Hand-over after the visit to the robot maker.

They build heavy industrial robots and need a servo motor for a main axis, with holding brake and resolver built in. We would supply 8,000 a year.

**Work:** 12 N m continuously at 3,000 rpm and 55 N m in short peaks, reversing all day. With the power off it must hold 28 N m. They want 30,000 hours from the bearings at rated load.

**Supply:** their inverter has a 600 V link and gives 8 A continuously and 39 A for 2 s. Brake supply is 24 V.

**Mounting:** flange with the hole circle and spigot of IEC 60072 FF215: four 14 mm holes on a 215 mm circle and a 180 j6 spigot 4 mm high. Their pad is 192 mm square, with corners clipped to 240 mm. Apart from the cable connections, nothing may overhang it.

**Gear mesh:** the shaft carries the reducer's input teeth: 23 teeth, module 1.5, 20 degrees, 30 mm long, ending 50 mm ahead of the flange face.

**Room:** 260 mm behind the flange face and 155 mm from the shaft axis to the top of the connectors. Mass under 25 kg, since one fitter guides it on a hoist.

**Cables:** M23 plugs, six-pole for power and twelve-pole for signals. Each cable exit must turn through at least 200 degrees.

**Surroundings:** factory air to 40 °C, still, with dust and splashes: IP64. Reducer oil reaches the flange side.

**Service:** the oil seal must come out from the flange side without opening the motor. A damaged connector must be changed without cutting leads. Fitters wind the axis by hand with a 17 mm socket from behind, through an opening closed by their M32x1.5 plug.

Our shop is a usual motor works: winding, presses, welding, machining, grinding, gear cutting, moulding and painting, with outside foundries, forges, sheet-metal shops, plastics moulders and catalogue suppliers.

## Design

**What the pinion does to the motor**

The pitch radius is 1.5 × 23 / 2 = 17.25 mm. At 55 N m the tooth force is 55 / (0.01725 × cos 20°) = 3.4 kN, and it reverses. It acts 35 mm ahead of the flange face, outside both bearings. This force, more than the torque, sizes the shaft, front bearing and front shield.

**Short and wide, with the stack as the housing**

Torque grows with bore squared times length. A 110 mm bore with 49.35 mm of active core leaves room behind for brake, bearing and resolver; the motor then ends 227.6 mm behind the flange face. An 80 mm bore would need 93 mm of core for the same torque, and the motor would reach about 272 mm, past the limit.

A housing tube is the usual way to hold a stator. A 6 mm wall would still leave a workable 180 mm stack, but it adds a large machined piece and a joint that heat must cross. I let the painted stack be the housing: 190 mm across, with its corners cut back, clamped between two aluminium shields by four M10x130 screws. At 14 kN each and a friction of 0.1, acting at about 90 mm, they hold 4 × 14,000 × 0.1 × 0.09 = 500 N m.

Loose sheets make a poor register. A steel ring is therefore welded to each end of the stack and, after resin, faced and bored to 180 mm, true to the stator's bore. Four teeth on each shield fit it with 0.04 mm of play on diameter. The bare faces also earth the stack.

**Winding for 600 V and 39 A**

Eight poles in 36 slots give each phase six coils of 24 turns, 144 in series. Four of the six span five slots and two span three, so the winding factor is (4 × 0.985 + 2 × 0.866) / 6 = 0.945. With about 1.43 mWb a pole, an estimate still to be tested, the motor makes 99 V per 1,000 rpm. At 3,000 rpm that is 297 V, or 420 V at the crest, under the 600 V link.

Hot, I expect 1.5 N m per ampere: 8 A gives 12 N m, and 39 A gives 58.5 N m before saturation. The peak has little spare.

The coils lie in one layer with two tiers of heads. Six concentric pairs bend outward over the yoke, and six single coils arch over them. A class F laminate, polyester film between two layers of polyester fleece, lines and closes the slots, parts the tiers and surrounds the heads. It is die-cut, which suits its many small flat shapes.

**Rotor**

Sheets of 0.35 mm are riveted between two aluminium end plates and pressed on a knurled seat. Surface magnets 4.2 mm thick stand in three rows, each turned 1.67° from the last, a third of the 5° cogging period. One punched sheet serves all rows through a second set of rivet holes.

At 3,000 rpm a 17.1 g magnet pulls outward with 0.0171 × 0.0516 × 314² = 87 N, or 0.17 MPa in its glue. A 0.5 mm glass bandage backs up the glue, and a shrunk ring holds each of its edges. The bandage clears the stator by 0.8 mm, and the rings pass through its bore with 0.75 mm to spare.

**Shaft and bearings**

The front bearing is a 6010; its 50 mm bore passes over the 37.5 mm pinion. The bearings stand 124.5 mm apart and the tooth force 62 mm ahead of the front one, which therefore carries 3.4 × (124.5 + 62) / 124.5 = 5.1 kN at peak and 1.1 kN at rated torque. With a catalogue rating near 22 kN, its life is about 43,000 hours.

The shaft is 42CrMo4, hobbed, hardened at teeth and seal track, and ground. Bending is greatest at the 30.5 mm hob run-out: 3,393 N × 29 mm / 2,785 mm³ = 35 MPa. The 29.4 mm relief ahead of the brake sees about the same. Even a notch factor of 3 makes that only 105 MPa, against a fatigue limit of some 400.

One bearing must locate the rotor. Locating the front one would put the whole stack's length into the brake's 0.3 mm gap, and a single sheet is 0.35 mm. So the rear 6305 locates, right beside the brake, and the front one floats by 1 mm under a 200 N wave spring. Warmed by 75 K, the aluminium bore outgrows the 80 mm steel ring by about 0.06 mm; two O-rings in the bearing's outer ring stop it creeping.

**The front shield and its oil seal**

The bearing hub needs stiffness in a shallow space, because the winding head fills the room round it. Eight gussets, 9 mm thick at the foot, run from hub to floor and pass under the winding head. The shield is A356 from a gravity die, which suits its 11 mm flange. Spigot, flange face and bearing bore are turned in one clamping.

The seal sits ahead of the bearing, in a carrier behind a circlip. It passes through the circlip's opening and over the pinion, so it changes from the flange side.

**Brake, resolver and hand drive**

The bought permanent-magnet brake holds 32 N m. Four M6 screws clamp it flat: 4 × 8,000 × 0.1 × 0.042 = 134 N m by friction. A shim chosen at assembly corrects its gap for the rear bearing's width. The hollow-shaft resolver sits behind the bearing, and the shaft ends in a 17 mm hexagon under the M32 opening.

The rear shield and cover are pressure die-cast in A380, with drafted walls and cored bores. The faces that seat bearing, brake and resolver are turned.

**Leads that can be unplugged**

Bought M23 elbows swivel on the rear shield. Phases, brake, resolver and sensor each have a keyed plug, and earth a ring terminal. All pass the 16 mm hole under each connector, so a connector comes off with its leads. The largest plug is 13.6 × 5.4 mm, 14.2 mm at its widest. The power connector's plugs lie inside the motor, though, so changing it means drawing off front shield and stator in the assembly fixture.

**Closing the motor against the magnets**

The rotor goes into the rear shield first, and the brake is screwed down from behind. The shaft is then held between centres while the stator slides over it, stopping 60 mm short so that the phase plug can be pushed home. The front shield follows. Its bearing bore runs straight through, so it slides on last. Then come tie screws, seal, resolver, signal connector and cover. For service, cover and plug come off without disturbing the bearings.

**Check against the brief**

- 12 N m at 3,000 rpm: voltage suffices. Current isn't shown to: 8 × 1.5 = 12 N m leaves nothing for iron loss and the seal's drag. Torque must be measured hot; if it falls short, the core needs more sheets. Temperature to be tested in still air at 40 °C. With an estimated 0.59 Ω a phase hot, copper loss is 3 × 8² × 0.59 = 113 W.
- 55 N m peak: to be tested for saturation; up to what speed 600 V drives 39 A through the winding's inductance is to be worked out.
- Holding 28 N m: 32 N m by catalogue; the supplier must state what is left in a hot motor. Under 28 N m, it takes a larger brake.
- Bearings 30,000 h: met by calculation, 43,000 h at the front; grease life to be tested.
- Brake supply and M23 plugs: met, 24 V, six and twelve contacts.
- Flange, spigot and teeth: met as given; the teeth's strength at 55 N m is still to be calculated. Pad: not yet met; drawn at the full 192 mm, the flange leaves nothing for casting tolerance and paint, so its outline must be made slightly smaller.
- 260 mm behind the flange: met, 227.6 mm over the plug.
- 155 mm to the connector tops: met, 137.8 mm.
- 25 kg: met, 21.5 kg by estimate.
- Cable exits 200°: met by the bare elbows, 270° for power and 233° for signals, where the shield stops the elbow. Met for power with its cable plug on, too. The two barrels are 26 mm thick and their axes differ by only 20 mm in height, so the plug fouls the signal elbow. If the middle of the plug's swing pointed to the right, that elbow would stand 56° from it and leave less than 135 + 56 = 191°. The power connector's foot is therefore screwed on a quarter turn round, with its blocked 90° toward the signal connector. The signal elbow, 83 mm away, lies 11° inside the blocked part and fouls the plug within 18° of its own direction (sin 18° = 26 / 83), which leaves 270 − (18 − 11) = 263°. With a signal plug turned into its way, and both plugs reaching some 100 mm from their swivels, I estimate 220°. To be tested with cable plugs on: a signal plug, longer and thicker than the bare elbow's end, meets the rear shield sooner, which may leave it less than 200°. Its seat must then move back.
- IP64, and the shaft seal against reducer oil at 7.8 m/s: to be tested.
- Seal change from the flange side: met, 62 mm of seal through 65 mm of circlip.
- Connector change without cutting leads: met, but for power only with the motor opened.
- Hand drive: met, with 24 V on the brake to release it. The arm's load, up to 28 N m, then hangs on the wrench, so the robot needs a release button that closes the brake when let go, to be settled with its maker before the motor is released.
- 8,000 a year: dies and punched sheets suit it; shop hours not yet planned.
- Cost: not costed.

The weak spots are these:

- **Gussets.** At 6 mm thick I estimate 55 MPa at peak against a fatigue limit near 60. That is the price of keeping the hub short, and it is too close. Where a gusset has run down to 7 mm over the 6.5 mm floor, 9 mm of thickness raises the section modulus of gusset and floor together from 301 to 398 mm³, so the estimate falls to 55 × 301 / 398 = 42 MPa, for some 12 g more. The gussets are thicker than the floor and the hub's wall, so the first castings must be cut open and checked for shrinkage holes there. If they break, the pinion can leave its mesh and the arm fall, so before release they must pass a load test.
- **Slot film.** The laminate is class F, good for 155 °C, less than the wire. The heat test must set the allowed load and confirm the sensor's trip point of 145 °C.
- **Brake gap.** At worst tolerances it may run from 0.16 to 0.41 mm. The brake's maker must confirm both ends, or each motor's gap be measured and its shim chosen by that.
- **Cover.** It has only two screws. A bow of 0.12 mm, as estimated for a flat plate, would cut the O-ring's squeeze from 22% to about 16%. If it leaks in the IP64 test, it needs two more screws.

design.py (build123d, millimetres) builds the pieces and their assembly, and ends with product, the parts list, where each made piece names the folder of its shop programs. Its other words: bodies: what moves as one, the first standing still; joins: how the copies of a body hold; joints: a tree, each at 0 in the pose drawn; after: joints that move first; holds_by: the pair that keeps a setting, or hand, or load; flexible: thin and springy; stops: copies that meet at the end of a range; cables: drawn only; order: each copy with the way it comes from, and how far; show: about six seconds of the product at work; stands: false if it is held, hung or bolted down; mounted: what a wall, door or bench holds; part_of: the larger machine; in_place: wound, tied or threaded where it sits; yearly: how many are made in a year; spec: the ratings, loads, sizes and flows of such a product; drives: what moves each axis. Part 1 of 3:

FILE: design.py
"""Servo motor for a main axis of a heavy robot: 8 poles, 12 N m at 3,000 rpm, with holding brake and resolver.

Motor coordinates: Z runs along the shaft from the flange face to the rear, X to the right, Y up.
"""
import functools
import math

from build123d import *


# ---- Flange, IEC 60072 FF215
FLANGE_W, FLANGE_DIAGONAL, FLANGE_T, FLANGE_CORNER_R, FLANGE_BLEND_R = 192, 240, 11, 2, 1.5
FLANGE_PCD, FLANGE_HOLE_D = 215, 14
SPIGOT_D, SPIGOT_INNER_D, SPIGOT_H = 180, 170, 4  # j6
RECESS_Z, HUB_FACE_Z, HUB_D = 3, 1, 90

# ---- Outline of the body: a square with its corners cut back to four lobes
STACK_HALF, SHIELD_HALF, CUT_BACK = 95, 95.5, 30.5
STACK_CORNER_R, SHIELD_CORNER_R, NOTCH_R = 7, 10, 6
TIE_X, TIE_Y, TIE_D, TIE_PITCH = 84.5, 52, 10, 1.5  # four tie screws in a pinwheel
TIE_L, TIE_HOLE_D, TIE_TAP_DEPTH, TIE_DRILL_DEPTH = 130, 11, 19, 24

# ---- Castings: the front shield from a gravity die, rear shield and cover from pressure dies
STOCK, FRONT_STOCK = 0.6, 1.5  # on faces that are machined
DRAFT, BODY_DRAFT = 1, 0.75
CORE_DRAFT, FRONT_CORE_DRAFT = 1, 2
EDGE_R, LEAD_IN = 1.5, 0.5
WALL, RIB_T, ROOM_CORNER_R, ROOM_NOTCH_R, ROOT_R = 4.5, 3.5, 1.5, 5, 1
REGISTER_D, PILOT_D, PILOT_H = 180, 179.96, 2.5  # four teeth on each shield centre it in the stack's turned register
TRIM_R, TRIM_L = 89.5, 12  # the screws' bosses reach just inside the pilot's circle; the fin that the lathe leaves there is milled off
CORD, GROOVE_W, GROOVE_DEPTH = 1.5, 2, 1.15  # sealing beads of the shields and O-rings of the connectors, squeezed 23%
RING_INSET, RING_CORNER_R, RING_TO_TIE = 2.5, 4, 7.7  # the beads follow the outline and pass inside the screws

# ---- Stator
SHEET_T, ACTIVE_SHEETS = 0.35, 141
ACTIVE_L = ACTIVE_SHEETS * SHEET_T
REGISTER_L, REGISTER_LEAD_IN = 2.8, 0.3  # a bare steel ring at each end, faced and bored from the stator's bore after welding and resin
SLOTS, BORE_D, SHEET_HOLE_D = 36, 110, 10.5
SLOT_PITCH = 360 / SLOTS
SLOT_MOUTH_W, SLOT_LIP_R, SLOT_TOP_R = 2.6, 56, 57
TOOTH_W, SLOT_CENTRE_R = 5.5, 72  # parallel teeth; the middle of a slot's round floor
LINER_T, LINER_OVERHANG = 0.25, 5
WEDGE_T, WEDGE_CENTRE_R, WEDGE_END_R = 0.35, 57.6, 61  # a U-shaped cap on the slot's lips, whose legs lap the liner by 4
COIL_TOP_R, BEND_FLARE = 57.5, 1  # the wire spreads to both sides as it bends out of the slot
COIL_SPAN, HEAD_GAP, BEND_TOP, HEAD_H, ARCH_RISE = 5, 5.5, 15.5, 25.5, 13  # span in slots; heights over the stack
HEAD_INNER_R, HEAD_OUTER_R = 75.6, 85  # the outer tier of heads; its wire fills 54%, as in the slots
HEAD_BAND_FOOT, HEAD_BAND_TOP = 1, HEAD_H + 3  # film between each head and its shield's wall
LEAF_TOP, LEAF_ARC, LEAF_STEM_ARC, BRIDGE_ARC = HEAD_H, 59, 20, 40  # insulation between the two tiers
SENSOR_D, SENSOR_L, SENSOR_ANGLE = 4, 16, 23

# ---- Stations along the shaft
FRONT_L, REAR_BODY_L, NECK_L = 37.5, 69.5, 35
REAR_L = REAR_BODY_L + NECK_L
ACTIVE_Z = FRONT_L + REGISTER_L
ACTIVE_END = ACTIVE_Z + ACTIVE_L
REAR_Z = ACTIVE_END + REGISTER_L
COVER_Z = REAR_Z + REAR_L

# ---- Front hub, from the reducer inward: circlip, shaft seal in its carrier, wave spring, floating bearing
CLIP_Z, CLIP_T, CLIP_GROOVE_D, CLIP_GROOVE_W = 6.5, 2.5, 83.5, 2.65  # DIN 472
SEAL_ID, SEAL_OD, SEAL_W, SEAL_SINK = 50, 62, 7, 1
SEAL_TRACK_D = SEAL_ID - 0.1  # h11, so that the bearing passes without marking it
CARRIER_D, CARRIER_L, CARRIER_NOSE_D, CARRIER_LIP_D = 79.95, 9, 69, 56  # the wave spring lies round its nose
CARRIER_CORD, CARRIER_GROOVE_D, CARRIER_GROOVE = 2, 76.8, (2.4, 5.1)  # O-ring, squeezed 20%; where its groove begins and ends
WAVE_OD, WAVE_ID, WAVE_T, WAVE_H, WAVE_FREE = 79, 70, 1, 2.5, 4.8  # three waves, 85 N/mm
FRONT_BEARING, FRONT_SHOULDERS = (50, 80, 16), (59.7, 70.3)  # 6010: bore, outside and width; where its seals begin and end
CREEP_RINGS = (3.5, 12.5)  # two O-rings in its outer ring keep it from creeping in the aluminium, hot or cold
FLOAT = 1  # the bearing's room for the stack's length, for machining and for heat
CARRIER_Z = CLIP_Z + CLIP_T
FRONT_BEARING_Z = CARRIER_Z + CARRIER_L + FLOAT
FRONT_FLOOR_Z, HUB_END_Z, HUB_INNER_R = 9.5, 34.5, 45
FRONT_RIBS, FRONT_RIB_T, FRONT_RIB_H, FRONT_RIB_END_R, FRONT_RIB_BLEND_R = 8, 9, 20, 76, 3  # gussets carry the tooth force from hub to floor
FRONT_RIB_KNEE = (53, 7, 20)  # from the axis, over the floor, and its radius: they run out under the winding head, 4.5 clear of its wire
HOUSING_FIT, LOCATING_FIT, SHAFT_FIT = 0.015, 0.015, 0.01  # middle of H7, of M7 and of k5

# ---- Rear shield, from its joint face
TIE_SEAT_Z, TIE_SEAT_X, TIE_SEAT_Y, TIE_SEAT_R = 59.5, 74.5, 42, 8
MARK_X, MARK_Y, MARK_D, MARK_DEPTH = 86.5, 56, 11, 0.4  # ejector marks
NECK_HALF, NECK_FLAT, NECK_WAIST, NECK_CORNER_R, NECK_WAIST_R, NECK_FOOT_R = 76, 38, 50.5, 8, 4, 3
PRY_X, PRY_Y, PRY_DEPTH, PRY_L = 29.5, 64, 2.5, 6  # notches for prying the cover off
PARTITION_Z, NECK_WALL, NECK_RING_INSET, RING_TO_COVER_SCREW = 65, 6.5, 4.5, 4.3
BRAKE_SEAT_Z, BRAKE_PCD, BRAKE_BOSS_D, BRAKE_HOLE_D, TOWER_R, REAR_RIB_H = 48.5, 84, 15, 6.6, 36, 8
REAR_BEARING, REAR_SHOULDERS, SHOULDER_D = (25, 62, 17), (36.6, 52), 55  # 6305
BRAKE_PILOT_H, RING_PLAY = 2, 0.05  # the brake is bolted flat on its seat; its pilot retains the bearing's outer ring without loading it
SHOULDER_Z = BRAKE_SEAT_Z + BRAKE_PILOT_H + REAR_BEARING[2]
RESOLVER_SEAT_Z, RESOLVER_TOWER_Z, RESOLVER_TOWER_R, RESOLVER_LEDGE_R = 84.6, 91.3, 34, 29.5  # the resolver stands 0.3 proud
CLAMP_PCD, CLAMP_BOSS_D = 73, 8
EARTH_AT, EARTH_BOSS_D, EARTH_Z = (-50, 50), 8.5, 48.5
EARTH_LUG_W, EARTH_LUG_T, EARTH_LUG_L, EARTH_BARREL_D, EARTH_BARREL_L = 8, 1.6, 14, 4.2, 7  # its length from the screw's axis
M4_WASHER_BORE, WASHER_T, SPRING_WASHER_T = 4.3, 0.5, 0.9  # under the earth screw
GROMMET_AT, GROMMET_D, GROMMET_BORE, GROMMET_WALL, GROMMET_LIP = (29, 50), 12, 8, 3, 2
M4_TAP_DEPTH, M4_DRILL_DEPTH, M3_TAP_DEPTH, M3_DRILL_DEPTH = 8.5, 10.5, 6.5, 8
SEAT_FLOOR_Z, SEAT_BOSS_R = TIE_SEAT_Z - 4.5, TIE_Y - TIE_SEAT_Y + 4.5  # the wall round the seats of the tie screws
CORED_TIE_D, CORED_CORNER_D, CORED_CORNER_Z, CORED_M4_D, CORED_M4_DEPTH = 10.5, 7, 91.5, 2.8, 9
POWER_AT, SIGNAL_AT = (-30.5, 96, 19.5), (16.5, 75.7, 88.5)  # middles of the connector seats
PAD_W, PAD_L, PAD_R, SIGNAL_SEAT_W, SIGNAL_SEAT_CORNER_R = 42, 42, 2, 30, 3.5
WIRE_HOLE_D, WIRE_HOLE_DEPTH, SEAT_RIB_W, SEAT_RIB_DEPTH = 16, 12, 4.5, 10  # ribs close the seats' screw holes

# ---- Cover and plug, from the cover's joint face
CROWN_H, CROWN_R, WING_T, WING_X = 13, 430, 10, 52  # the middle is arched from top to bottom, between two flat wings
BOSS_D, BOSS_H, BOSS_FOOT_R = 38.5, 19, 4
COVER_SCREW_X, COVER_SCREW_Y, COVER_SINK_D, COVER_SEAT_Z = 67.5, 32, 10, 5.5
COVER_WALL, COVER_SCREW_L, M4_HOLE_D = 4.5, 12, 4.5  # a stiff plate, since two screws press the whole O-ring
COVER_CORD, COVER_GROOVE_W, COVER_GROOVE_DEPTH = 2, 2.6, 1.55  # a thick, soft cord for the cast groove, squeezed 22%
PIPS, PIP_D, PIP_GAP = 20, 1.6, 1.7  # pairs of pips pinch the cord, so that it stays in the loose cover
PLUG_THREAD, PLUG_PITCH, PLUG_D, PLUG_H = 32, 1.5, 37, 10
PLUG_L, PLUG_ROOM_D, PLUG_SEAL_T, PLUG_SEAL_SQUEEZE = 11, 26, 2, 0.35
PLUG_SLOTS, PLUG_SLOT_DEPTH, PLUG_ANGLE = ((22, 1.8), (2.4, 8)), 2.5, 4

# ---- Shaft
SHAFT_END, TEETH_L = 50, 30
MODULE, TEETH, PRESSURE_ANGLE, BACKLASH = 1.5, 23, 20, 0.1  # drives the robot's reducer; hardened after hobbing
TIP_D = MODULE * (TEETH + 2)
RUNOUT_D, RUNOUT_L, NOSE_D = 30.5, 14, 39  # room for the hob
FRONT_SHOULDER_D, CORE_SEAT_D, COLLAR_D = 55.5, 56, 60  # the core's seat is knurled
BRAKE_BORE, BRAKE_L, RESOLVER_SHOULDER_D, RESOLVER_BORE, HEX_AF, HEX_L, SHAFT_TAIL = 30, 41, 22, 20, 17, 16, 212
SHIM_T, SHIM_ID, SHIM_OD = 0.15, 25.1, 35  # DIN 988, between the brake's hub and the rear bearing; it sets the brake's gap
BRAKE_Z = REAR_Z + BRAKE_SEAT_Z - BRAKE_L
BRAKE_HUB_Z = BRAKE_Z - SHIM_T
REAR_BEARING_Z = REAR_Z + BRAKE_SEAT_Z + BRAKE_PILOT_H
NUT_Z = REAR_BEARING_Z + REAR_BEARING[2]
THREAD_END = NUT_Z + 11
RESOLVER_Z = REAR_Z + RESOLVER_SEAT_Z
KEY_W, KEY_H, KEY_L, KEY_DEPTH = 8, 7, 25, 4  # DIN 6885 A
KEY_Z = BRAKE_Z + 20
TAB_W, TAB_SLOT_W, TAB_SLOT_DEPTH = 4.8, 5, 2.2  # the lock washer's tongue
BAND_W, BAND_GROOVE_D = 6, 18  # tolerance ring
CENTRE_D, THREAD_RELIEF_D = 6.3, 22.7  # centre holes; the relief lies under the bearing, so that the lock washer sits on the full thread
RELIEF_W, RELIEF_DEPTH = 2, 0.3  # grinding reliefs at the shoulders

# ---- Rotor
POLES, MAGNET_ROWS, CORE_D, MAGNET_T, MAGNET_ARC = 8, 3, 99, 4.2, 38
MAGNET_L = 16  # shorter than its pack even if that lacks a sheet, since the next pack's nubs stand in its way
CORE_BORE_D, GLUE = CORE_SEAT_D - 0.04, 0.03
ROW_SHEETS = ACTIVE_SHEETS // MAGNET_ROWS
STAGGER = 360 / math.lcm(SLOTS, POLES) / MAGNET_ROWS  # from row to row, a third of the cogging period: 0.01 N m of cogging are left
NUB_W, NUB_H, LIGHTENING_PCD, LIGHTENING_D = 5.6, 1, 72, 8
RODS, ROD_PCD, ROD_D, ROD_HOLE_D, ROD_HEAD_D, ROD_HEAD_H, ROD_SINK_D = 4, 86, 4, 4.1, 7, 2.4, 9
PLATE_ID, PLATE_T, PLATE_WEB, RIM_ID, RIM_H, RIM_LAND = 73, 4, 2, 99, 9, 1.5
ROTOR_R = CORE_D / 2 + MAGNET_T
BANDAGE_T, RIM_SEAT_R, SLOPE_FROM = 0.5, 52.75, 2
RING_ID, RING_T, RING_GRIP = 106.5, 1, 0.1  # ring and plate are of one alloy, so the grip stays when they warm up

# ---- Brake, bearing nut and resolver
BRAKE_D, BRAKE_HUB_D, BRAKE_HUB_T, BRAKE_SLEEVE_D, BRAKE_SPRING_T = 100, 84, 6, 40, 0.5
BRAKE_GAP, ARMATURE_T, ARMATURE_ID, BRAKE_RIVET_PCD, BRAKE_RIVET_D = 0.3, 6, 54, 72, 6
ARMATURE_Z = BRAKE_HUB_T + BRAKE_SPRING_T + BRAKE_GAP  # from the hub's face
POLE_Z = ARMATURE_Z + ARMATURE_T
BRAKE_STROKE = BRAKE_GAP + SHIM_T  # with the rear bearing drawn flush and at full width; under the wave spring's load BRAKE_GAP is left
BRAKE_COIL = (31, 44, 3, 13)  # inner and outer radius, depth under the poles, length
BRAKE_TAP_DEPTH, BRAKE_SCREW_L, BRAKE_WASHER, BRAKE_TERMINAL_Z = 11, 30, (12, 1.6), 28
LOCK_WASHER_T, NUT_D, NUT_H, NUT_PITCH = 1.25, 38, 7, 1.5  # MB5 and KM5
RESOLVER_D, RESOLVER_T, RESOLVER_TEETH, RESOLVER_GAP_D, RESOLVER_YOKE_D = 62, 7, 16, 33, 52
RESOLVER_SOCKET_R = 39
CLAMP_T, CLAMP_OD, CLAMP_ID, CLAMP_GAP, CLAMP_R = 1.2, 85, 64, 30, 1.2
TONGUE_W, TONGUE_R, TONGUE_ANGLES = 12, 28.5, (0, -90, -180)

# ---- M23 elbow connectors, from their seats
FOOT_W, FOOT_T, FOOT_PITCH, COLLAR_OD, COLLAR_H = 28, 6.5, 22.6, 28, 13
FOOT_LIP, BARREL_TOP, SEAM_W, SEAM_DROP = 0.8, 12.3, 0.3, 2.3  # the lip round the foot, the flat on the barrel, and the seam along its sides
ELBOW_NECK_D, ELBOW_AXIS_H, BARREL_D, BARREL_FACETS, BARREL_L, CONNECTOR_L = 25, 29.5, 26, 18, 26, 42
CONNECTOR_THREAD, CONNECTOR_THREAD_L = 23, 10
SWIVEL_D, SWIVEL_BORE, FOOT_RING_R, INSERT_D, INSERT_BACK = 21, 17, (20 + CORD) / 2, 18, 14
POWER_SWIVEL, SIGNAL_SWIVEL = 62, 27
POWER_FOOT_TURN = 90  # the quarter that its elbow can't reach lies toward the signal connector
SWIVEL_RANGE, LUG_ARC = 270, 20
POWER_PINS = [(5, 60 * k + 30) for k in range(6)]  # radius and angle
SIGNAL_PINS = [*[(5.6, 40 * k + 10) for k in range(9)], *[(2.3, 120 * k + 90) for k in range(3)]]

# ---- Leads and their keyed plugs
POWER_LEAD_D, BRAKE_LEAD_D, SIGNAL_LEAD_D, SENSOR_LEAD_D, LINK_D = 2.4, 1.6, 1, 1.6, 2
BUNDLE_R, BUNDLE_Y, BUNDLE_Z = 2.45, 85.5, 32.5  # the power leads run back between the ribs of their seat, and are tied together there
SIGNAL_BUNDLE_R, SIGNAL_BUNDLE_Y, SIGNAL_LOOP_X = 1.55, 57, -24  # the resolver's leads make a loop, so that its plug can be lifted out
PHASE_TRACK_R, PHASE_TRACK_Z, LINK_R, NECK_TRACK_R = 80, 52, 62, 55  # where leads run round the shaft
PHASE_PLUG, BRAKE_PLUG = (3, 4.2, 5.4, 10), (2, 3, 4.4, 7)  # poles, pitch, height, and depth in the socket
RESOLVER_PLUG, SENSOR_PLUG = (6, 2, 3.5, 5), (2, 2, 3.5, 5)
SOCKET_WALL, PLUG_PLAY, BARB_H = 1, 0.05, 0.4
PHASE_SOCKET_AT, SENSOR_SOCKET_AT = (75, 205), (NECK_TRACK_R, 225)  # radius and angle: on the rear winding head, and on the neck's floor

UP = (Align.CENTER, Align.CENTER, Align.MIN)


def tan(degrees):
    return math.tan(math.radians(degrees))


def polar(radius, degrees):
    return radius * math.cos(math.radians(degrees)), radius * math.sin(math.radians(degrees))


def pinwheel(x, y):
    """A point and its three quarter turns about the shaft."""
    return [(x, y), (-y, x), (-x, -y), (y, -x)]


TIES = pinwheel(-TIE_X, TIE_Y)
TIE_ANGLE = math.degrees(math.atan2(TIE_X, TIE_Y))
REGISTER_HOLES = [*TIES, *pinwheel(TIE_X, TIE_Y)]  # the second four serve when it is turned over, at the front
FLANGE_HOLES = pinwheel(*polar(FLANGE_PCD / 2, 45))
BRAKE_SCREWS = pinwheel(BRAKE_PCD / 2, 0)
CLAMP_SCREWS = pinwheel(*polar(CLAMP_PCD / 2, 45))
COVER_SCREWS = [(-COVER_SCREW_X, COVER_SCREW_Y), (COVER_SCREW_X, -COVER_SCREW_Y)]
FOOT_SCREWS = pinwheel(FOOT_PITCH / 2, FOOT_PITCH / 2)
ROD_PLACES = [polar(ROD_PCD / 2, 360 / RODS * k) for k in range(RODS)]
STAGGER_HOLE = 360 / POLES + STAGGER  # stacked on this second set of holes, a rotor sheet steps back by STAGGER, and forward if it is turned over
STAGGER_PLACES = [polar(ROD_PCD / 2, 360 / RODS * k + STAGGER_HOLE) for k in range(RODS)]


# ================================================================ Sketches that several pieces share

def profile(corners, plane=Plane.XZ):
    """A closed outline through corners (u, v) or (u, v, radius); on Plane.XZ it is a half section (r, z)."""
    if sum(a[0] * b[1] - a[1] * b[0] for a, b in zip(corners, [*corners[1:], corners[0]])) < 0:
        corners = corners[::-1]
    with BuildSketch() as sketch:
        Polygon(*[corner[:2] for corner in corners], align=None)
        for radius in sorted({corner[2] for corner in corners if len(corner) > 2}):
            spots = [Vector(corner[:2]) for corner in corners if corner[2:] == (radius,)]
            fillet([v for v in sketch.vertices() if any((Vector(v) - spot).length < 1e-4 for spot in spots)], radius)
    return plane * sketch.sketch


def band(inner_r, outer_r, z0, z1):
    """Half section of a plain ring."""
    return profile([(inner_r, z0), (outer_r, z0), (outer_r, z1), (inner_r, z1)])


def fourfold(corners):
    """The corners of one quarter, repeated round the shaft."""
    return [(*pinwheel(x, y)[k], radius) for k in range(4) for x, y, radius in corners]


def mirrored(side):
    """The corners of one side of a shape along X, and back along the other."""
    return [*[(x, -y, *r) for x, y, *r in side], *side[::-1]]


def body_corners(half, corner_r, notch_r):
    lobe = half - CUT_BACK
    return fourfold([(half, lobe, corner_r), (lobe, lobe, notch_r), (lobe, half, corner_r)])


def shield_outline(z, grow):
    return profile(body_corners(SHIELD_HALF + grow, SHIELD_CORNER_R + grow, NOTCH_R - grow), Plane.XY.offset(z))


def flange_outline(z, grow):
    half = FLANGE_W / 2 + grow
    clip = (FLANGE_DIAGONAL / 2 + grow) * math.sqrt(2) - half
    return profile(fourfold([(half, clip, FLANGE_CORNER_R + grow), (clip, half, FLANGE_CORNER_R + grow)]), Plane.XY.offset(z))


NECK_LEAN = math.atan2(NECK_WAIST - NECK_FLAT, NECK_HALF - NECK_WAIST)


def neck_flank(x, grow):
    """Half the width of one of the neck's four lobes, at x from the axis."""
    return NECK_FLAT + (NECK_HALF - x) * math.tan(NECK_LEAN) + grow / math.cos(NECK_LEAN)


def neck_corners(grow):
    half, waist = NECK_HALF + grow, NECK_WAIST + grow / (math.sin(NECK_LEAN) + math.cos(NECK_LEAN))
    flat, corner_r = neck_flank(half, grow), max(NECK_CORNER_R + grow, ROOM_CORNER_R)
    return fourfold([(half, flat, corner_r), (waist, waist, NECK_WAIST_R - grow), (flat, half, corner_r)])


def neck_outline(z, grow):
    """Outline of the rear shield's neck and of the cover."""
    return profile(neck_corners(grow), Plane.XY.offset(z))


def joint_corners(inset, notch_r=None, boss_r=None):
    """The body's outline moved in, with a detour round each tie screw."""
    half, lobe, off = SHIELD_HALF - inset, SHIELD_HALF - CUT_BACK - inset, inset - RING_INSET
    boss_r, turn_r = boss_r or RING_TO_TIE + off, ROOM_CORNER_R if notch_r else RING_CORNER_R - off
    x, y = TIE_Y - boss_r, TIE_X - boss_r
    return fourfold([(half, lobe, SHIELD_CORNER_R - inset), (lobe, lobe, notch_r or NOTCH_R + inset), (lobe, y, turn_r), (x, y, boss_r), (x, half, turn_r)])


def cover_joint_corners(inset):
    """The neck's outline moved in, with a detour round each cover screw."""
    off = inset - NECK_RING_INSET
    boss_r, turn_r = RING_TO_COVER_SCREW + off, max(RING_CORNER_R - 0.5 - off, ROOM_CORNER_R)
    x, y, corners = boss_r - COVER_SCREW_X, COVER_SCREW_Y - boss_r, neck_corners(-inset)
    half = [*corners[:5], (x, neck_flank(-x, -inset), turn_r), (x, y, min(boss_r, 6.5)), (inset - NECK_HALF, y, turn_r)]
    return [*half, *[(-x, -y, r) for x, y, r in half]]


def room_outline(z, inset, boss_r=None):
    """The hollow of both shields."""
    return profile(joint_corners(inset, ROOM_NOTCH_R, boss_r), Plane.XY.offset(z))


def neck_room_outline(z, inset):
    return profile(cover_joint_corners(inset), Plane.XY.offset(z))


def crown(under):
    """All that lies so far under the cover's arched face."""
    with BuildPart() as arch:
        with BuildSketch(Plane.YZ):
            with Locations((0, CROWN_H - CROWN_R)):
                Circle(CROWN_R - under)
        extrude(amount=FLANGE_W / 2, both=True)
    return arch.part


def over_wings(under):
    """All that lies over the cover's two wings, from so far under their faces, with the blended step up to the crown."""
    x, z = WING_X - under, WING_T - under
    with BuildPart() as above:
        extrude(profile([(x, z, EDGE_R), (FLANGE_W, z), (FLANGE_W, z + 8), (x - 8 * tan(20), z + 8)]), FLANGE_W / 2, both=True)
        mirror(about=Plane.YZ)
    return above.part


def cover_form(outline, under, edge_r):
    """The arched middle between its two flat wings: the cover's outside, or the room so far under it. outline gives the section at a height."""
    middle_w = 2 * (WING_X - under + EDGE_R)
    with BuildPart() as wings:
        loft([outline(-STOCK), outline(WING_T - under)], ruled=True)
        fillet(wings.faces().sort_by(Axis.Z)[-1].edges(), edge_r)
        Box(middle_w, FLANGE_W, FLANGE_W, mode=Mode.SUBTRACT)
    with BuildPart() as form:
        loft([outline(-STOCK), outline(CROWN_H + 1 - under)], ruled=True)
        add(crown(under), mode=Mode.INTERSECT)
        fillet(form.faces().sort_by(Axis.Z)[-1].edges(), edge_r)
        add(over_wings(under), mode=Mode.SUBTRACT)
        Box(middle_w, FLANGE_W, FLANGE_W, mode=Mode.INTERSECT)
        add(wings.part)
    return form.part


def foot_edges(builder, z):
    """Where a wall rises from the flat face at z."""
    return builder.faces().filter_by(Plane.XY).filter_by_position(Axis.Z, z - 0.1, z + 0.1)[0].inner_wires()[0].edges()


def post(root_d, root_z, tip_z, draft=CORE_DRAFT):
    """A drafted boss or core pin on the Z axis."""
    with BuildPart() as pin:
        revolve(profile([(0, root_z), (root_d / 2, root_z), (root_d / 2 - abs(tip_z - root_z) * tan(draft), tip_z), (0, tip_z)]), Axis.Z)
    return pin.part


def rib(inner_r, outer_r, floor_z, height, thickness=RIB_T):
    """A drafted rib along X, blended into the floor that it stands on."""
    half, foot, sunk = thickness / 2, thickness / 2 + 2, floor_z - math.copysign(1, height)
    side = [(foot, sunk), (foot, floor_z), (half, floor_z, 1.5), (half - abs(height) * tan(3), floor_z + height, 1)]
    with BuildPart() as web:
        extrude(profile([*side, *[(-y, *rest) for y, *rest in side[::-1]]], Plane.YZ.offset(inner_r)), outer_r - inner_r)
    return web.part


def tapped_hole(d, pitch, tap_depth, drill_depth):
    """A blind tapped hole from z = 0 down, with its drill's point."""
    core = (d - pitch) / 2
    with BuildPart() as hole:
        revolve(profile([(0, 1), (d / 2, 1), (d / 2, -tap_depth), (core, -tap_depth), (core, -drill_depth), (0, -drill_depth - core * tan(20))]), Axis.Z)
    return hole.part


def ring_groove(corners, inset, face_z, width=GROOVE_W, depth=GROOVE_DEPTH):
    """The groove for a seal that follows a joint; it is cut to both sides of the face."""
    with BuildPart() as groove:
        with BuildSketch(Plane.XY.offset(face_z)):
            add(profile(corners(inset - width / 2), Plane.XY))
            add(profile(corners(inset + width / 2), Plane.XY), mode=Mode.SUBTRACT)
        extrude(amount=depth, both=True)
    return groove.part


def pilot_teeth(root_z, tip_z, stock):
    """Blanks of the four teeth; the shield's hollow trims them."""
    arc, r = 12, PILOT_D / 2 + stock
    with BuildPart() as teeth:
        section = profile([(r - 10, root_z), (r + 0.2, root_z), (r, tip_z), (r - 10, tip_z)])
        for k in range(4):
            revolve(section.rotate(Axis.Z, 45 + 90 * k - arc / 2), Axis.Z, arc)
    return teeth.part


def boss_trims(face_z):
    """Where the bosses of the tie screws are milled flush with a joint face."""
    with BuildSketch() as trims:
        with PolarLocations(TRIM_R, len(TIES), TIE_ANGLE):
            Rectangle(GROOVE_W, TRIM_L)
    return Plane.XY.offset(face_z) * trims.sketch


# ================================================================ Shields and cover

FRONT_BORE_R = (FRONT_BEARING[1] + HOUSING_FIT) / 2
REAR_BORE_R = (REAR_BEARING[1] - LOCATING_FIT) / 2
CORE_SLOPE = tan(CORE_DRAFT)
SEAT_GROW, BACK_GROW = -TIE_SEAT_Z * tan(BODY_DRAFT), -REAR_BODY_L * tan(BODY_DRAFT)


@functools.cache
def front_casting():
    """The front shield as it leaves the die, which parts at the back of the flange."""
    stock, slope = FRONT_STOCK, tan(FRONT_CORE_DRAFT)
    face, joint, pilot_end = -stock, FRONT_L + stock, FRONT_L + PILOT_H + stock
    rim, hub_face, proud = -SPIGOT_H - stock, HUB_FACE_Z - stock, FLANGE_W / 2 - SHIELD_HALF
    bore, hub_end = FRONT_BORE_R - stock, HUB_END_Z + stock
    with BuildPart() as room:  # for the winding head
        loft([room_outline(pilot_end, WALL - PILOT_H * slope), room_outline(FRONT_FLOOR_Z, WALL + (joint - FRONT_FLOOR_Z) * slope)], ruled=True)
        fillet(room.faces().sort_by(Axis.Z)[0].edges(), ROOT_R + 0.4)
        revolve(profile([(0, 0), (HUB_INNER_R + 10, 0), (HUB_INNER_R + 10, FRONT_FLOOR_Z),
                         (HUB_INNER_R + (hub_end - FRONT_FLOOR_Z) * slope, FRONT_FLOOR_Z, 3), (HUB_INNER_R, hub_end, 2), (0, hub_end)]), Axis.Z,
                mode=Mode.SUBTRACT)
    with BuildPart() as gusset:
        root, sunk, top, (knee, knee_h, knee_r) = HUB_INNER_R - 1, FRONT_FLOOR_Z - 1, FRONT_FLOOR_Z + FRONT_RIB_H, FRONT_RIB_KNEE
        for z in (sunk, top):  # its flanks are blended into the hub
            wall, half = HUB_INNER_R + (hub_end - z) * slope, FRONT_RIB_T / 2 - (z - FRONT_FLOOR_Z) * tan(3)
            add(profile(mirrored([(wall - 1.5, half + 5), (wall + 0.5, half + 0.2, FRONT_RIB_BLEND_R), (wall + 6, half - 0.6)]), Plane.XY.offset(z)))
        loft(ruled=True)
        add(rib(root, FRONT_RIB_END_R, FRONT_FLOOR_Z, FRONT_RIB_H, FRONT_RIB_T))
        extrude(profile([(root, sunk), (FRONT_RIB_END_R, sunk), (FRONT_RIB_END_R, FRONT_FLOOR_Z), (knee, FRONT_FLOOR_Z + knee_h, knee_r), (root, top)]),
                2 * FRONT_RIB_T, both=True, mode=Mode.INTERSECT)
    with BuildPart() as casting:
        # The body is blended into the flange, and both share their four flats
        extrude(flange_outline(face, 5), FLANGE_T - face)
        loft([shield_outline(FLANGE_T, proud + 0.03), shield_outline(joint, 0.03)], ruled=True)
        fillet(foot_edges(casting, FLANGE_T), FLANGE_BLEND_R)
        loft([flange_outline(face, (face - FLANGE_T) * tan(DRAFT)), flange_outline(FLANGE_T, 0), flange_outline(joint, -proud)], ruled=True,
             mode=Mode.INTERSECT)
        revolve(profile([(0, face), (0, rim), (SPIGOT_D / 2 + stock, rim), (SPIGOT_D / 2 + stock + 0.2, face, 1.5), (SPIGOT_D / 2 + stock + 2.2, face),
                         (SPIGOT_D / 2, 0)]), Axis.Z)
        add(pilot_teeth(joint, pilot_end, stock))
        add(room.part, mode=Mode.SUBTRACT)
        # Ring recess in the flange face, and the cored bore of the hub
        revolve(profile([(0, rim), (SPIGOT_INNER_D / 2, rim), (SPIGOT_INNER_D / 2 - 0.8, RECESS_Z, 2.5), (HUB_D / 2 + 0.3, RECESS_Z, 1.5),
                         (HUB_D / 2, hub_face), (bore, hub_face), (bore - hub_end * slope, hub_end), (0, hub_end)]), Axis.Z, mode=Mode.SUBTRACT)
        with PolarLocations(0, FRONT_RIBS):
            add(gusset.part)
        with Locations(*FLANGE_HOLES):
            add(post(FLANGE_HOLE_D - 4, face, FLANGE_T, 3), mode=Mode.SUBTRACT)
    return casting.part


# Turned faces (r, z), in the order in which the tool passes them
FRONT_OUTSIDE = [(FLANGE_DIAGONAL / 2 + 3, 0), (SPIGOT_D / 2, 0), (SPIGOT_D / 2, LEAD_IN - SPIGOT_H), (SPIGOT_D / 2 - LEAD_IN, -SPIGOT_H),
                 (SPIGOT_INNER_D / 2 - 3, -SPIGOT_H)]
FRONT_BORES = [(HUB_D / 2 + 3, HUB_FACE_Z), (FRONT_BORE_R + LEAD_IN, HUB_FACE_Z), (FRONT_BORE_R, HUB_FACE_Z + LEAD_IN),
               (FRONT_BORE_R, HUB_END_Z + FRONT_STOCK + 1)]  # straight through, so that the shield slides on and off the bearing
HUB_END = [(HUB_INNER_R + 3, HUB_END_Z), (FRONT_BORE_R + LEAD_IN, HUB_END_Z), (FRONT_BORE_R - LEAD_IN, HUB_END_Z - 2)]  # leads the O-rings in
JOINT = [(FLANGE_DIAGONAL / 2 - 5, 0), (PILOT_D / 2, 0), (PILOT_D / 2, PILOT_H - LEAD_IN), (PILOT_D / 2 - LEAD_IN, PILOT_H),
         (PILOT_D / 2 - 6, PILOT_H)]  # heights over either joint face


def make_front_shield():
    with BuildPart() as shield:
        add(front_casting())
        revolve(profile([*FRONT_OUTSIDE, (FRONT_OUTSIDE[-1][0], -10), (FRONT_OUTSIDE[0][0], -10)]), Axis.Z, mode=Mode.SUBTRACT)
        revolve(profile([*FRONT_BORES, (0, FRONT_BORES[-1][1]), (0, -2), (FRONT_BORES[0][0], -2)]), Axis.Z, mode=Mode.SUBTRACT)
        revolve(profile([*HUB_END, (HUB_END[-1][0], FRONT_L), (HUB_END[0][0], FRONT_L)]), Axis.Z, mode=Mode.SUBTRACT)
        revolve(band(0, CLIP_GROOVE_D / 2, CLIP_Z, CLIP_Z + CLIP_GROOVE_W), Axis.Z, mode=Mode.SUBTRACT)
        revolve(profile([(r, FRONT_L + h) for r, h in [*JOINT, (JOINT[-1][0], 5), (JOINT[0][0], 5)]]), Axis.Z, mode=Mode.SUBTRACT)
        extrude(boss_trims(FRONT_L), PILOT_H, mode=Mode.SUBTRACT)
        add(ring_groove(joint_corners, RING_INSET, FRONT_L), mode=Mode.SUBTRACT)
        with Locations(*FLANGE_HOLES):
            Cylinder(FLANGE_HOLE_D / 2, FLANGE_T, align=UP, mode=Mode.SUBTRACT)
        with Locations(*[(x, y, FRONT_L) for x, y in TIES]):
            add(tapped_hole(TIE_D, TIE_PITCH, TIE_TAP_DEPTH, TIE_DRILL_DEPTH), mode=Mode.SUBTRACT)
    return shield.part


def shoulder_outline(z, grow):
    """The body's outline behind the seats of the tie screws, which are cut out of every other corner."""
    half, seat_x, seat_y = SHIELD_HALF + grow, TIE_SEAT_X + 4 * (grow - SEAT_GROW), TIE_SEAT_Y + 4 * (grow - SEAT_GROW)
    lobe, blend = half - CUT_BACK, 2.5 + grow - SEAT_GROW
    return profile(fourfold([(half, lobe, SHIELD_CORNER_R + grow), (lobe, lobe, NOTCH_R - grow), (lobe, seat_x, blend),
                             (seat_y, seat_x, TIE_SEAT_R - 4 * (grow - SEAT_GROW)), (seat_y, half, blend)]), Plane.XY.offset(z))


def pry_notch():
    """The notch in one corner of the neck, open to the cover."""
    floor, top = REAR_L - PRY_L, REAR_L + STOCK
    with BuildPart() as notch:
        loft([profile([(grow - PRY_X, PRY_Y - grow), (grow - PRY_X, NECK_HALF + 5), (-NECK_WAIST, NECK_HALF + 5), (-NECK_WAIST, PRY_Y - grow)],
                      Plane.XY.offset(z))
              for z, grow in ((floor, 0), (top, 0.35))], ruled=True)
        loft([neck_outline(floor, 0.35 - PRY_DEPTH), neck_outline(top, -PRY_DEPTH)], ruled=True, mode=Mode.SUBTRACT)
    return notch.part


def seat_rib(x, tip_y, root_z, end_z):
    """A rib under a row of a connector's screws; it grows from its free end toward the partition."""
    with BuildPart() as web:
        for z in (end_z, root_z):
            grow = abs(z - end_z) * tan(DRAFT)
            half, tip, root = SEAT_RIB_W / 2 + grow, tip_y - grow, tip_y + 6
            add(profile([(x - half, tip, 1.5), (x + half, tip, 1.5), (x + half, root), (x - half, root)], Plane.XY.offset(z)))
        loft(ruled=True)
    return web.part


@functools.cache
def rear_casting():
    """The rear shield as it leaves the die, which parts at its joint face."""
    joint, pilot_end, end = -STOCK, -PILOT_H - STOCK, REAR_L + STOCK
    brake_seat, tower_end = BRAKE_SEAT_Z - STOCK, RESOLVER_TOWER_Z + STOCK
    bore, shoulder, seat_bore = REAR_BORE_R - STOCK, SHOULDER_D / 2 - STOCK, RESOLVER_D / 2 - STOCK
    pad_x, pad_y = POWER_AT[0], POWER_AT[1] + STOCK
    with BuildPart() as room:  # for winding head and brake
        loft([room_outline(z, WALL + z * CORE_SLOPE) for z in (pilot_end, SEAT_FLOOR_Z)], ruled=True)
        loft([room_outline(z, WALL + z * CORE_SLOPE, SEAT_BOSS_R + (z - SEAT_FLOOR_Z) * CORE_SLOPE) for z in (SEAT_FLOOR_Z, PARTITION_Z)], ruled=True)
        fillet(room.faces().sort_by(Axis.Z)[-1].edges(), ROOT_R)
    with BuildPart() as neck_room:  # for the resolver
        loft([neck_room_outline(z, NECK_WALL + (REAR_L - z) * CORE_SLOPE) for z in (end, REAR_BODY_L)], ruled=True)
        fillet(neck_room.faces().sort_by(Axis.Z)[0].edges(), ROOT_R)
    with BuildPart() as casting:
        loft([shield_outline(joint, 0), shield_outline(TIE_SEAT_Z, SEAT_GROW)], ruled=True)
        loft([shoulder_outline(TIE_SEAT_Z, SEAT_GROW), shoulder_outline(REAR_BODY_L, BACK_GROW)], ruled=True)
        fillet(casting.faces().sort_by(Axis.Z)[-1].edges(), EDGE_R)
        loft([neck_outline(REAR_BODY_L, NECK_L * tan(DRAFT)), neck_outline(end, 0)], ruled=True)
        fillet(foot_edges(casting, REAR_BODY_L), NECK_FOOT_R)
        with PolarLocations(0, 2):
            add(pry_notch(), mode=Mode.SUBTRACT)
        with Locations(*pinwheel(MARK_X, MARK_Y)):
            add(post(MARK_D + 0.4, REAR_BODY_L + 0.5, REAR_BODY_L - MARK_DEPTH, 20), mode=Mode.SUBTRACT)
        # Pad for the power connector; it runs on to the parting line
        pad = Plane.XZ.offset(-pad_y - 0.6)
        extrude(profile([(pad_x - PAD_W / 2 - 0.5, joint), (pad_x + PAD_W / 2 + 0.5, joint), (pad_x + PAD_W / 2, PAD_L, PAD_R),
                         (pad_x - PAD_W / 2, PAD_L, PAD_R)], pad), 5)
        extrude(profile([(pad_y + 0.5, joint), (pad_y + 2, joint), (pad_y + 2, PAD_L + 1), (pad_y - 0.1, PAD_L + 1)], Plane.YZ), FLANGE_W / 2, both=True,
                mode=Mode.SUBTRACT)
        add(pilot_teeth(joint, pilot_end, STOCK))
        add([room.part, neck_room.part], mode=Mode.SUBTRACT)
        # Towers for the bearing and the resolver
        revolve(profile([(0, brake_seat), (TOWER_R, brake_seat), (TOWER_R + 0.4, PARTITION_Z, ROOT_R), (TOWER_R + 3, PARTITION_Z), (TOWER_R + 3, REAR_BODY_L),
                         (RESOLVER_TOWER_R + 0.5, REAR_BODY_L, ROOT_R), (RESOLVER_TOWER_R, tower_end), (0, tower_end)]), Axis.Z)
        with PolarLocations(0, 4):
            add(rib(BRAKE_PCD / 2, SHIELD_HALF - WALL + 1, PARTITION_Z, -REAR_RIB_H))
        for places, d, root_z, tip_z in ((BRAKE_SCREWS, BRAKE_BOSS_D, PARTITION_Z + 1, brake_seat), (CLAMP_SCREWS, CLAMP_BOSS_D, REAR_BODY_L - 1, tower_end),
                                         ([EARTH_AT], EARTH_BOSS_D, PARTITION_Z + 1, EARTH_Z)):
            with Locations(*places):
                add(post(d + 2 * abs(tip_z - root_z) * CORE_SLOPE, root_z, tip_z))
        for (x, y, _), root_z, end_z in ((POWER_AT, PARTITION_Z + 1, 3), (SIGNAL_AT, REAR_BODY_L - 1, REAR_L - 1)):
            add([seat_rib(x + side * FOOT_PITCH / 2, y - SEAT_RIB_DEPTH, root_z, end_z) for side in (-1, 1)])
        # Cored bores and holes, and the recess that thins the partition for the grommet
        revolve(profile([(0, brake_seat), (bore, brake_seat), (bore - 0.45, SHOULDER_Z - STOCK, ROOT_R), (shoulder - 0.3, SHOULDER_Z - STOCK),
                         (shoulder, SHOULDER_Z + 3), (RESOLVER_LEDGE_R - 0.4, SHOULDER_Z + 3, ROOT_R), (RESOLVER_LEDGE_R, RESOLVER_SEAT_Z + STOCK),
                         (seat_bore - 0.3, RESOLVER_SEAT_Z + STOCK), (seat_bore, tower_end), (0, tower_end)]), Axis.Z, mode=Mode.SUBTRACT)
        for places, d, root_z, tip_z, draft in (
                (TIES, CORED_TIE_D, joint, TIE_SEAT_Z / 2, CORE_DRAFT), (TIES, CORED_TIE_D, TIE_SEAT_Z, TIE_SEAT_Z / 2, CORE_DRAFT),
                (BRAKE_SCREWS, BRAKE_HOLE_D + 1.2, brake_seat, REAR_BODY_L, 1.5), ([GROMMET_AT], GROMMET_D + 0.3, REAR_BODY_L, PARTITION_Z, 2),
                ([GROMMET_AT], GROMMET_D + 2 * GROMMET_LIP + 4, REAR_BODY_L, PARTITION_Z + GROMMET_WALL, 30),
                (COVER_SCREWS, CORED_CORNER_D, PARTITION_Z, CORED_CORNER_Z, 2), (COVER_SCREWS, CORED_M4_D, end, end - CORED_M4_DEPTH, 2)):
            with Locations(*places):
                add(post(d, root_z, tip_z, draft), mode=Mode.SUBTRACT)
    return casting.part


REAR_BORES = [(BRAKE_PCD / 2 + BRAKE_BOSS_D / 2 + 2, BRAKE_SEAT_Z), (REAR_BORE_R + LEAD_IN, BRAKE_SEAT_Z), (REAR_BORE_R, BRAKE_SEAT_Z + LEAD_IN),
              (REAR_BORE_R, SHOULDER_Z), (SHOULDER_D / 2, SHOULDER_Z), (SHOULDER_D / 2, SHOULDER_Z + 4)]
RESOLVER_SEAT_R = RESOLVER_D / 2 + 0.015
RESOLVER_SEAT = [(CLAMP_PCD / 2 + CLAMP_BOSS_D / 2 + 1.5, RESOLVER_TOWER_Z), (RESOLVER_SEAT_R + LEAD_IN, RESOLVER_TOWER_Z),
                 (RESOLVER_SEAT_R, RESOLVER_TOWER_Z - LEAD_IN), (RESOLVER_SEAT_R, RESOLVER_SEAT_Z), (RESOLVER_LEDGE_R - 1.5, RESOLVER_SEAT_Z)]


def seat(middle):
    """A connector's seat on the rear shield: x to the right, z up."""
    return Plane(middle, x_dir=(1, 0, 0), z_dir=(0, 1, 0))


def make_rear_shield():
    with BuildPart() as shield:
        add(rear_casting())
        revolve(profile([(r, -h) for r, h in [*JOINT, (JOINT[-1][0], 5), (JOINT[0][0], 5)]]), Axis.Z, mode=Mode.SUBTRACT)
        extrude(boss_trims(0), -PILOT_H, mode=Mode.SUBTRACT)
        add(ring_groove(joint_corners, RING_INSET, 0), mode=Mode.SUBTRACT)
        revolve(profile([*REAR_BORES, (0, REAR_BORES[-1][1]), (0, BRAKE_SEAT_Z - 2), (REAR_BORES[0][0], BRAKE_SEAT_Z - 2)]), Axis.Z, mode=Mode.SUBTRACT)
        revolve(band(0, FLANGE_W / 2, REAR_L, REAR_L + 2), Axis.Z, mode=Mode.SUBTRACT)
        revolve(profile([*RESOLVER_SEAT, (RESOLVER_SEAT[-1][0], RESOLVER_TOWER_Z + 2), (RESOLVER_SEAT[0][0], RESOLVER_TOWER_Z + 2)]), Axis.Z,
                mode=Mode.SUBTRACT)
        with Locations(*TIES):
            Cylinder(TIE_HOLE_D / 2, TIE_SEAT_Z, align=UP, mode=Mode.SUBTRACT)
        with Locations(*[Pos(x, y, REAR_L) for x, y in COVER_SCREWS], *[Pos(x, y, RESOLVER_TOWER_Z) for x, y in CLAMP_SCREWS],
                       Pos(*EARTH_AT, EARTH_Z) * Rot(180, 0, 0)):
            add(tapped_hole(4, 0.7, M4_TAP_DEPTH, M4_DRILL_DEPTH), mode=Mode.SUBTRACT)
        # Connector seats: flange 28, four M3 on a square of 22.6
        with BuildSketch(seat(POWER_AT)):
            Rectangle(PAD_W + 10, PAD_L + 10)
        with BuildSketch(seat(SIGNAL_AT)):
            with Locations((0, -SIGNAL_SEAT_W / 2)):
                RectangleRounded(SIGNAL_SEAT_W, 2 * SIGNAL_SEAT_W, SIGNAL_SEAT_CORNER_R)
        extrude(amount=3, mode=Mode.SUBTRACT)
        for middle in (POWER_AT, SIGNAL_AT):
            with Locations(seat(middle)):
                Hole(WIRE_HOLE_D / 2, WIRE_HOLE_DEPTH)
                with Locations(*FOOT_SCREWS):
                    add(tapped_hole(3, 0.5, M3_TAP_DEPTH, M3_DRILL_DEPTH), mode=Mode.SUBTRACT)
    return shield.part

@functools.cache
def cover_casting():
    """The cover as it leaves the die, which parts at its joint face."""
    joint, boss_end, slope = -STOCK, BOSS_H + STOCK, tan(4)
    core = (PLUG_THREAD - PLUG_PITCH) / 2 - STOCK
    room = cover_form(lambda z: neck_room_outline(z, NECK_WALL + 0.7 + z * slope), COVER_WALL, ROOT_R)
    with BuildPart() as groove:
        add(ring_groove(cover_joint_corners, NECK_RING_INSET, 0, COVER_GROOVE_W, COVER_GROOVE_DEPTH))
        fillet(groove.faces().sort_by(Axis.Z)[-1].edges(), ROOT_R / 2)
        path, reach = neck_room_outline(0, NECK_RING_INSET).wire(), (PIP_GAP + PIP_D) / 2
        with Locations(*[path @ (k / PIPS) + (path % (k / PIPS)).cross(Vector(0, 0, side * reach)) for k in range(PIPS) for side in (-1, 1)]):
            add(post(PIP_D, COVER_GROOVE_DEPTH + 0.1, joint - 0.1, 2), mode=Mode.SUBTRACT)
    with BuildPart() as casting:
        add(cover_form(lambda z: neck_outline(z, (joint - z) * tan(2)), 0, EDGE_R))
        add(post(BOSS_D + 0.7, WING_T, boss_end, 1.5))
        fillet(casting.faces().sort_by(SortBy.AREA)[-2].inner_wires()[0].edges(), BOSS_FOOT_R)
        add([room, groove.part], mode=Mode.SUBTRACT)
        add(post(2 * core, CROWN_H - COVER_WALL - 1, boss_end, 2), mode=Mode.SUBTRACT)
        with Locations(*COVER_SCREWS):
            add(post(COVER_SINK_D + 0.4, WING_T, COVER_SEAT_Z, 5), mode=Mode.SUBTRACT)
    return casting.part


def make_cover():
    with BuildPart() as cover:
        add(cover_casting())
        revolve(band(0, FLANGE_W / 2, -2, 0), Axis.Z, mode=Mode.SUBTRACT)
        # M32x1.5 for the plug, EN 60423
        revolve(profile([(0, 0), (PLUG_THREAD / 2, 0), (PLUG_THREAD / 2, BOSS_H), (BOSS_D, BOSS_H), (BOSS_D, BOSS_H + 2), (0, BOSS_H + 2)]), Axis.Z,
                mode=Mode.SUBTRACT)
        with Locations(*COVER_SCREWS):
            Cylinder(M4_HOLE_D / 2, WING_T, align=UP, mode=Mode.SUBTRACT)
    return cover.part


# ================================================================ Stator

FLANK_SIN, FLANK_COS = polar(1, SLOT_PITCH / 2)[::-1]
SLOT_ROUND_R = SLOT_CENTRE_R * FLANK_SIN - TOOTH_W / 2
STACK_OUTLINE = body_corners(STACK_HALF, STACK_CORNER_R, NOTCH_R)


def slot_half_width(r, inset=0):
    return (r * FLANK_SIN - TOOTH_W / 2 - inset) / FLANK_COS


SLOT_MOUTH = [(BORE_D / 2 - 1, SLOT_MOUTH_W / 2), (SLOT_LIP_R, SLOT_MOUTH_W / 2), (SLOT_TOP_R, slot_half_width(SLOT_TOP_R))]


def slot_room(inset, top_r=SLOT_TOP_R):
    """The slot from a radius outward, less a layer on flanks and floor."""
    r, half = SLOT_ROUND_R - inset, slot_half_width(top_r, inset)
    x, y = SLOT_CENTRE_R - r * FLANK_SIN, r * FLANK_COS
    with BuildSketch() as room:
        with BuildLine():
            ThreePointArc((x, -y), (SLOT_CENTRE_R + r, 0), (x, y))
            Polyline((x, y), (top_r, half), (top_r, -half), (x, -y))
        make_face()
    return room.sketch


def wedge_round_r(inset):
    return WEDGE_CENTRE_R * FLANK_SIN - TOOTH_W / 2 - inset


def wedge_section():
    """A U inside the liner, with its round back in the slot's mouth."""
    with BuildSketch() as section:
        for inset, end_r, mode in ((LINER_T, WEDGE_END_R, Mode.ADD), (LINER_T + WEDGE_T, WEDGE_END_R + 1, Mode.SUBTRACT)):
            r, half = wedge_round_r(inset), slot_half_width(end_r, inset)
            x, y = WEDGE_CENTRE_R - r * FLANK_SIN, r * FLANK_COS
            with BuildLine():
                ThreePointArc((x, -y), (WEDGE_CENTRE_R - r, 0), (x, y))
                Polyline((x, y), (end_r, half), (end_r, -half), (x, -y))
            make_face(mode=mode)
    return section.sketch


def coil_side(z):
    """The wire in one slot, inside liner and wedge."""
    with BuildSketch(Plane.XY.offset(z)) as side:
        add(slot_room(LINER_T, COIL_TOP_R))
        add(wedge_section(), mode=Mode.SUBTRACT)
    return side.sketch


def make_stator_lamination():
    with BuildPart() as sheet:
        with BuildSketch():
            add(profile(STACK_OUTLINE, Plane.XY))
            Circle(BORE_D / 2, mode=Mode.SUBTRACT)
            with PolarLocations(0, SLOTS):
                add([profile(mirrored(SLOT_MOUTH), Plane.XY), slot_room(0)], mode=Mode.SUBTRACT)
            with Locations(*TIES):
                Circle(SHEET_HOLE_D / 2, mode=Mode.SUBTRACT)
        extrude(amount=SHEET_T)
    return sheet.part


def make_register_lamination():
    """The thick end sheet of the stack. Its turned face and bore take a shield, and earth the stack through bare metal."""
    with BuildPart() as sheet:
        with BuildSketch():
            add(profile(STACK_OUTLINE, Plane.XY))
            Circle(REGISTER_D / 2, mode=Mode.SUBTRACT)
            with Locations(*REGISTER_HOLES):
                Circle(SHEET_HOLE_D / 2, mode=Mode.SUBTRACT)
        extrude(amount=REGISTER_L)
        chamfer(sheet.faces().sort_by(Axis.Z)[-1].edges().filter_by(GeomType.CIRCLE).sort_by(SortBy.RADIUS)[-1], REGISTER_LEAD_IN)
    return sheet.part


def make_slot_liner():
    with BuildPart() as liner:
        with BuildSketch(Plane.XY.offset(-LINER_OVERHANG)):
            add(slot_room(0))
            add(slot_room(LINER_T, SLOT_TOP_R - 1), mode=Mode.SUBTRACT)
        extrude(amount=ACTIVE_L + 2 * LINER_OVERHANG)
    return liner.part


def make_slot_wedge():
    with BuildPart() as wedge:
        with BuildSketch(Plane.XY.offset(-LINER_OVERHANG)):
            add(wedge_section())
        extrude(amount=ACTIVE_L + 2 * LINER_OVERHANG)
    return wedge.part


def make_single_coil():
    """24 turns of 2 x 1.06 wire in slots 0 and 5. Its heads arch over the coil pairs."""
    bend, middle = SLOT_PITCH / 2, ACTIVE_L / 2
    with BuildPart() as coil:
        side = coil_side(middle)
        extrude(side, middle + ARCH_RISE)
        knee = Axis((0, 0, ACTIVE_L + ARCH_RISE), (*polar(1, bend), 0))
        top = Pos(0, 0, middle + ARCH_RISE) * side
        revolve(top, knee.reverse(), 90)
        revolve(top.rotate(knee, -90), Axis.Z, COIL_SPAN * SLOT_PITCH / 2 - bend)
        mirror(about=Plane.XZ.rotated((0, 0, COIL_SPAN * SLOT_PITCH / 2)))
        mirror(about=Plane.XY.offset(middle))
    return coil.part


def make_coil_pair():
    """Two concentric coils of 24 turns, in slots 0 and 5 and in slots 1 and 4. Their heads are bent out over the yoke."""
    middle, foot, level, top = ACTIVE_L / 2, ACTIVE_L + HEAD_GAP, ACTIVE_L + BEND_TOP, ACTIVE_L + HEAD_H
    overrun, reach = 0.37 * SLOT_PITCH, HEAD_INNER_R + 2.5
    with BuildPart() as bend:
        plan = [(COIL_TOP_R, slot_half_width(COIL_TOP_R, LINER_T) + BEND_FLARE / 4), (reach, slot_half_width(reach, LINER_T) + BEND_FLARE)]
        extrude(profile(mirrored(plan), Plane.XY.offset(foot)), BEND_TOP)
        extrude(profile([(COIL_TOP_R, foot), (reach, foot), (reach, level), (COIL_TOP_R, level, 8)]), 2 * SLOT_ROUND_R, both=True, mode=Mode.INTERSECT)
        extrude(coil_side(middle), middle + HEAD_GAP)
    with BuildPart() as pair:
        section = profile([(HEAD_INNER_R, foot, 2), (HEAD_OUTER_R, foot, 3), (HEAD_OUTER_R, top, 3), (HEAD_INNER_R, top, 3)])
        revolve(section.rotate(Axis.Z, -overrun), Axis.Z, COIL_SPAN * SLOT_PITCH + 2 * overrun)
        with Locations(*[Rot(0, 0, SLOT_PITCH * slot) for slot in (0, 1, COIL_SPAN - 1, COIL_SPAN)]):
            add(bend.part)
        mirror(about=Plane.XY.offset(middle))
    return pair.part


LEAF_OUTER_R = HEAD_INNER_R - GLUE
LEAF_INNER_R = LEAF_OUTER_R - LINER_T


def make_phase_leaf():
    """Lines the head of a coil pair. Its stem reaches down behind the legs of the two single coils that rise there."""
    with BuildPart() as leaf:
        for foot, arc in ((BEND_TOP, LEAF_ARC), (LINER_OVERHANG, LEAF_STEM_ARC)):
            revolve(band(LEAF_INNER_R, LEAF_OUTER_R, foot, LEAF_TOP).rotate(Axis.Z, -arc / 2), Axis.Z, arc)
    return leaf.part


def make_phase_bridge():
    """Lies under the arch of a single coil, on the four bends of the coil pairs that pass there."""
    with BuildPart() as bridge:
        revolve(band(COIL_TOP_R, LEAF_INNER_R, 0, LINER_T).rotate(Axis.Z, -BRIDGE_ARC / 2), Axis.Z, BRIDGE_ARC)
    return bridge.part


HEAD_BAND_R = HEAD_OUTER_R + GLUE


def make_head_band():
    """A hoop round a winding head. It stands 3 past the wire, so that 4.5 of air are the least on any way to the shield."""
    with BuildPart() as hoop:
        revolve(band(HEAD_BAND_R, HEAD_BAND_R + LINER_T, HEAD_BAND_FOOT, HEAD_BAND_TOP), Axis.Z)
    return hoop.part


def make_temperature_sensor():
    with BuildPart() as sensor:
        with BuildSketch(Plane.XZ):
            Circle(SENSOR_D / 2)
        extrude(amount=SENSOR_L / 2, both=True)
        chamfer(sensor.edges().filter_by(GeomType.CIRCLE), 0.4)
    return sensor.part


# ================================================================ Rotor

# The shaft from its toothed end to its hexagon: diameter, where the step ends, chamfer at its open corners
SHAFT_STEPS = {
    "teeth": (TIP_D, TEETH_L - SHAFT_END, 1),
    "run-out": (RUNOUT_D, TEETH_L + RUNOUT_L - SHAFT_END, 0),
    "nose": (NOSE_D, CARRIER_Z, 0.75),
    "seal track": (SEAL_TRACK_D, FRONT_BEARING_Z - 1, 1),
    "front bearing": (FRONT_BEARING[0] + SHAFT_FIT, FRONT_BEARING_Z + FRONT_BEARING[2] - RELIEF_W, 0),
    "front relief": (FRONT_BEARING[0] - RELIEF_DEPTH * 2, FRONT_BEARING_Z + FRONT_BEARING[2], 0),
    "front shoulder": (FRONT_SHOULDER_D, ACTIVE_Z - 1, 0.3),
    "core": (CORE_SEAT_D, ACTIVE_END, 0.25),
    "collar": (COLLAR_D, BRAKE_HUB_Z, 0.5),
    "brake relief": (BRAKE_BORE - RELIEF_DEPTH * 2, BRAKE_HUB_Z + RELIEF_W, 0),
    "brake": (BRAKE_BORE + SHAFT_FIT, REAR_BEARING_Z - 0.5, 0),
    "rear bearing": (REAR_BEARING[0] + SHAFT_FIT, NUT_Z - 3.5, 0),
    "thread relief": (THREAD_RELIEF_D, NUT_Z - 1, 0),
    "thread": (REAR_BEARING[0], THREAD_END, 1),
    "resolver shoulder": (RESOLVER_SHOULDER_D, RESOLVER_Z, 0),
    "resolver": (RESOLVER_BORE - 0.04, SHAFT_TAIL, 0.5)}
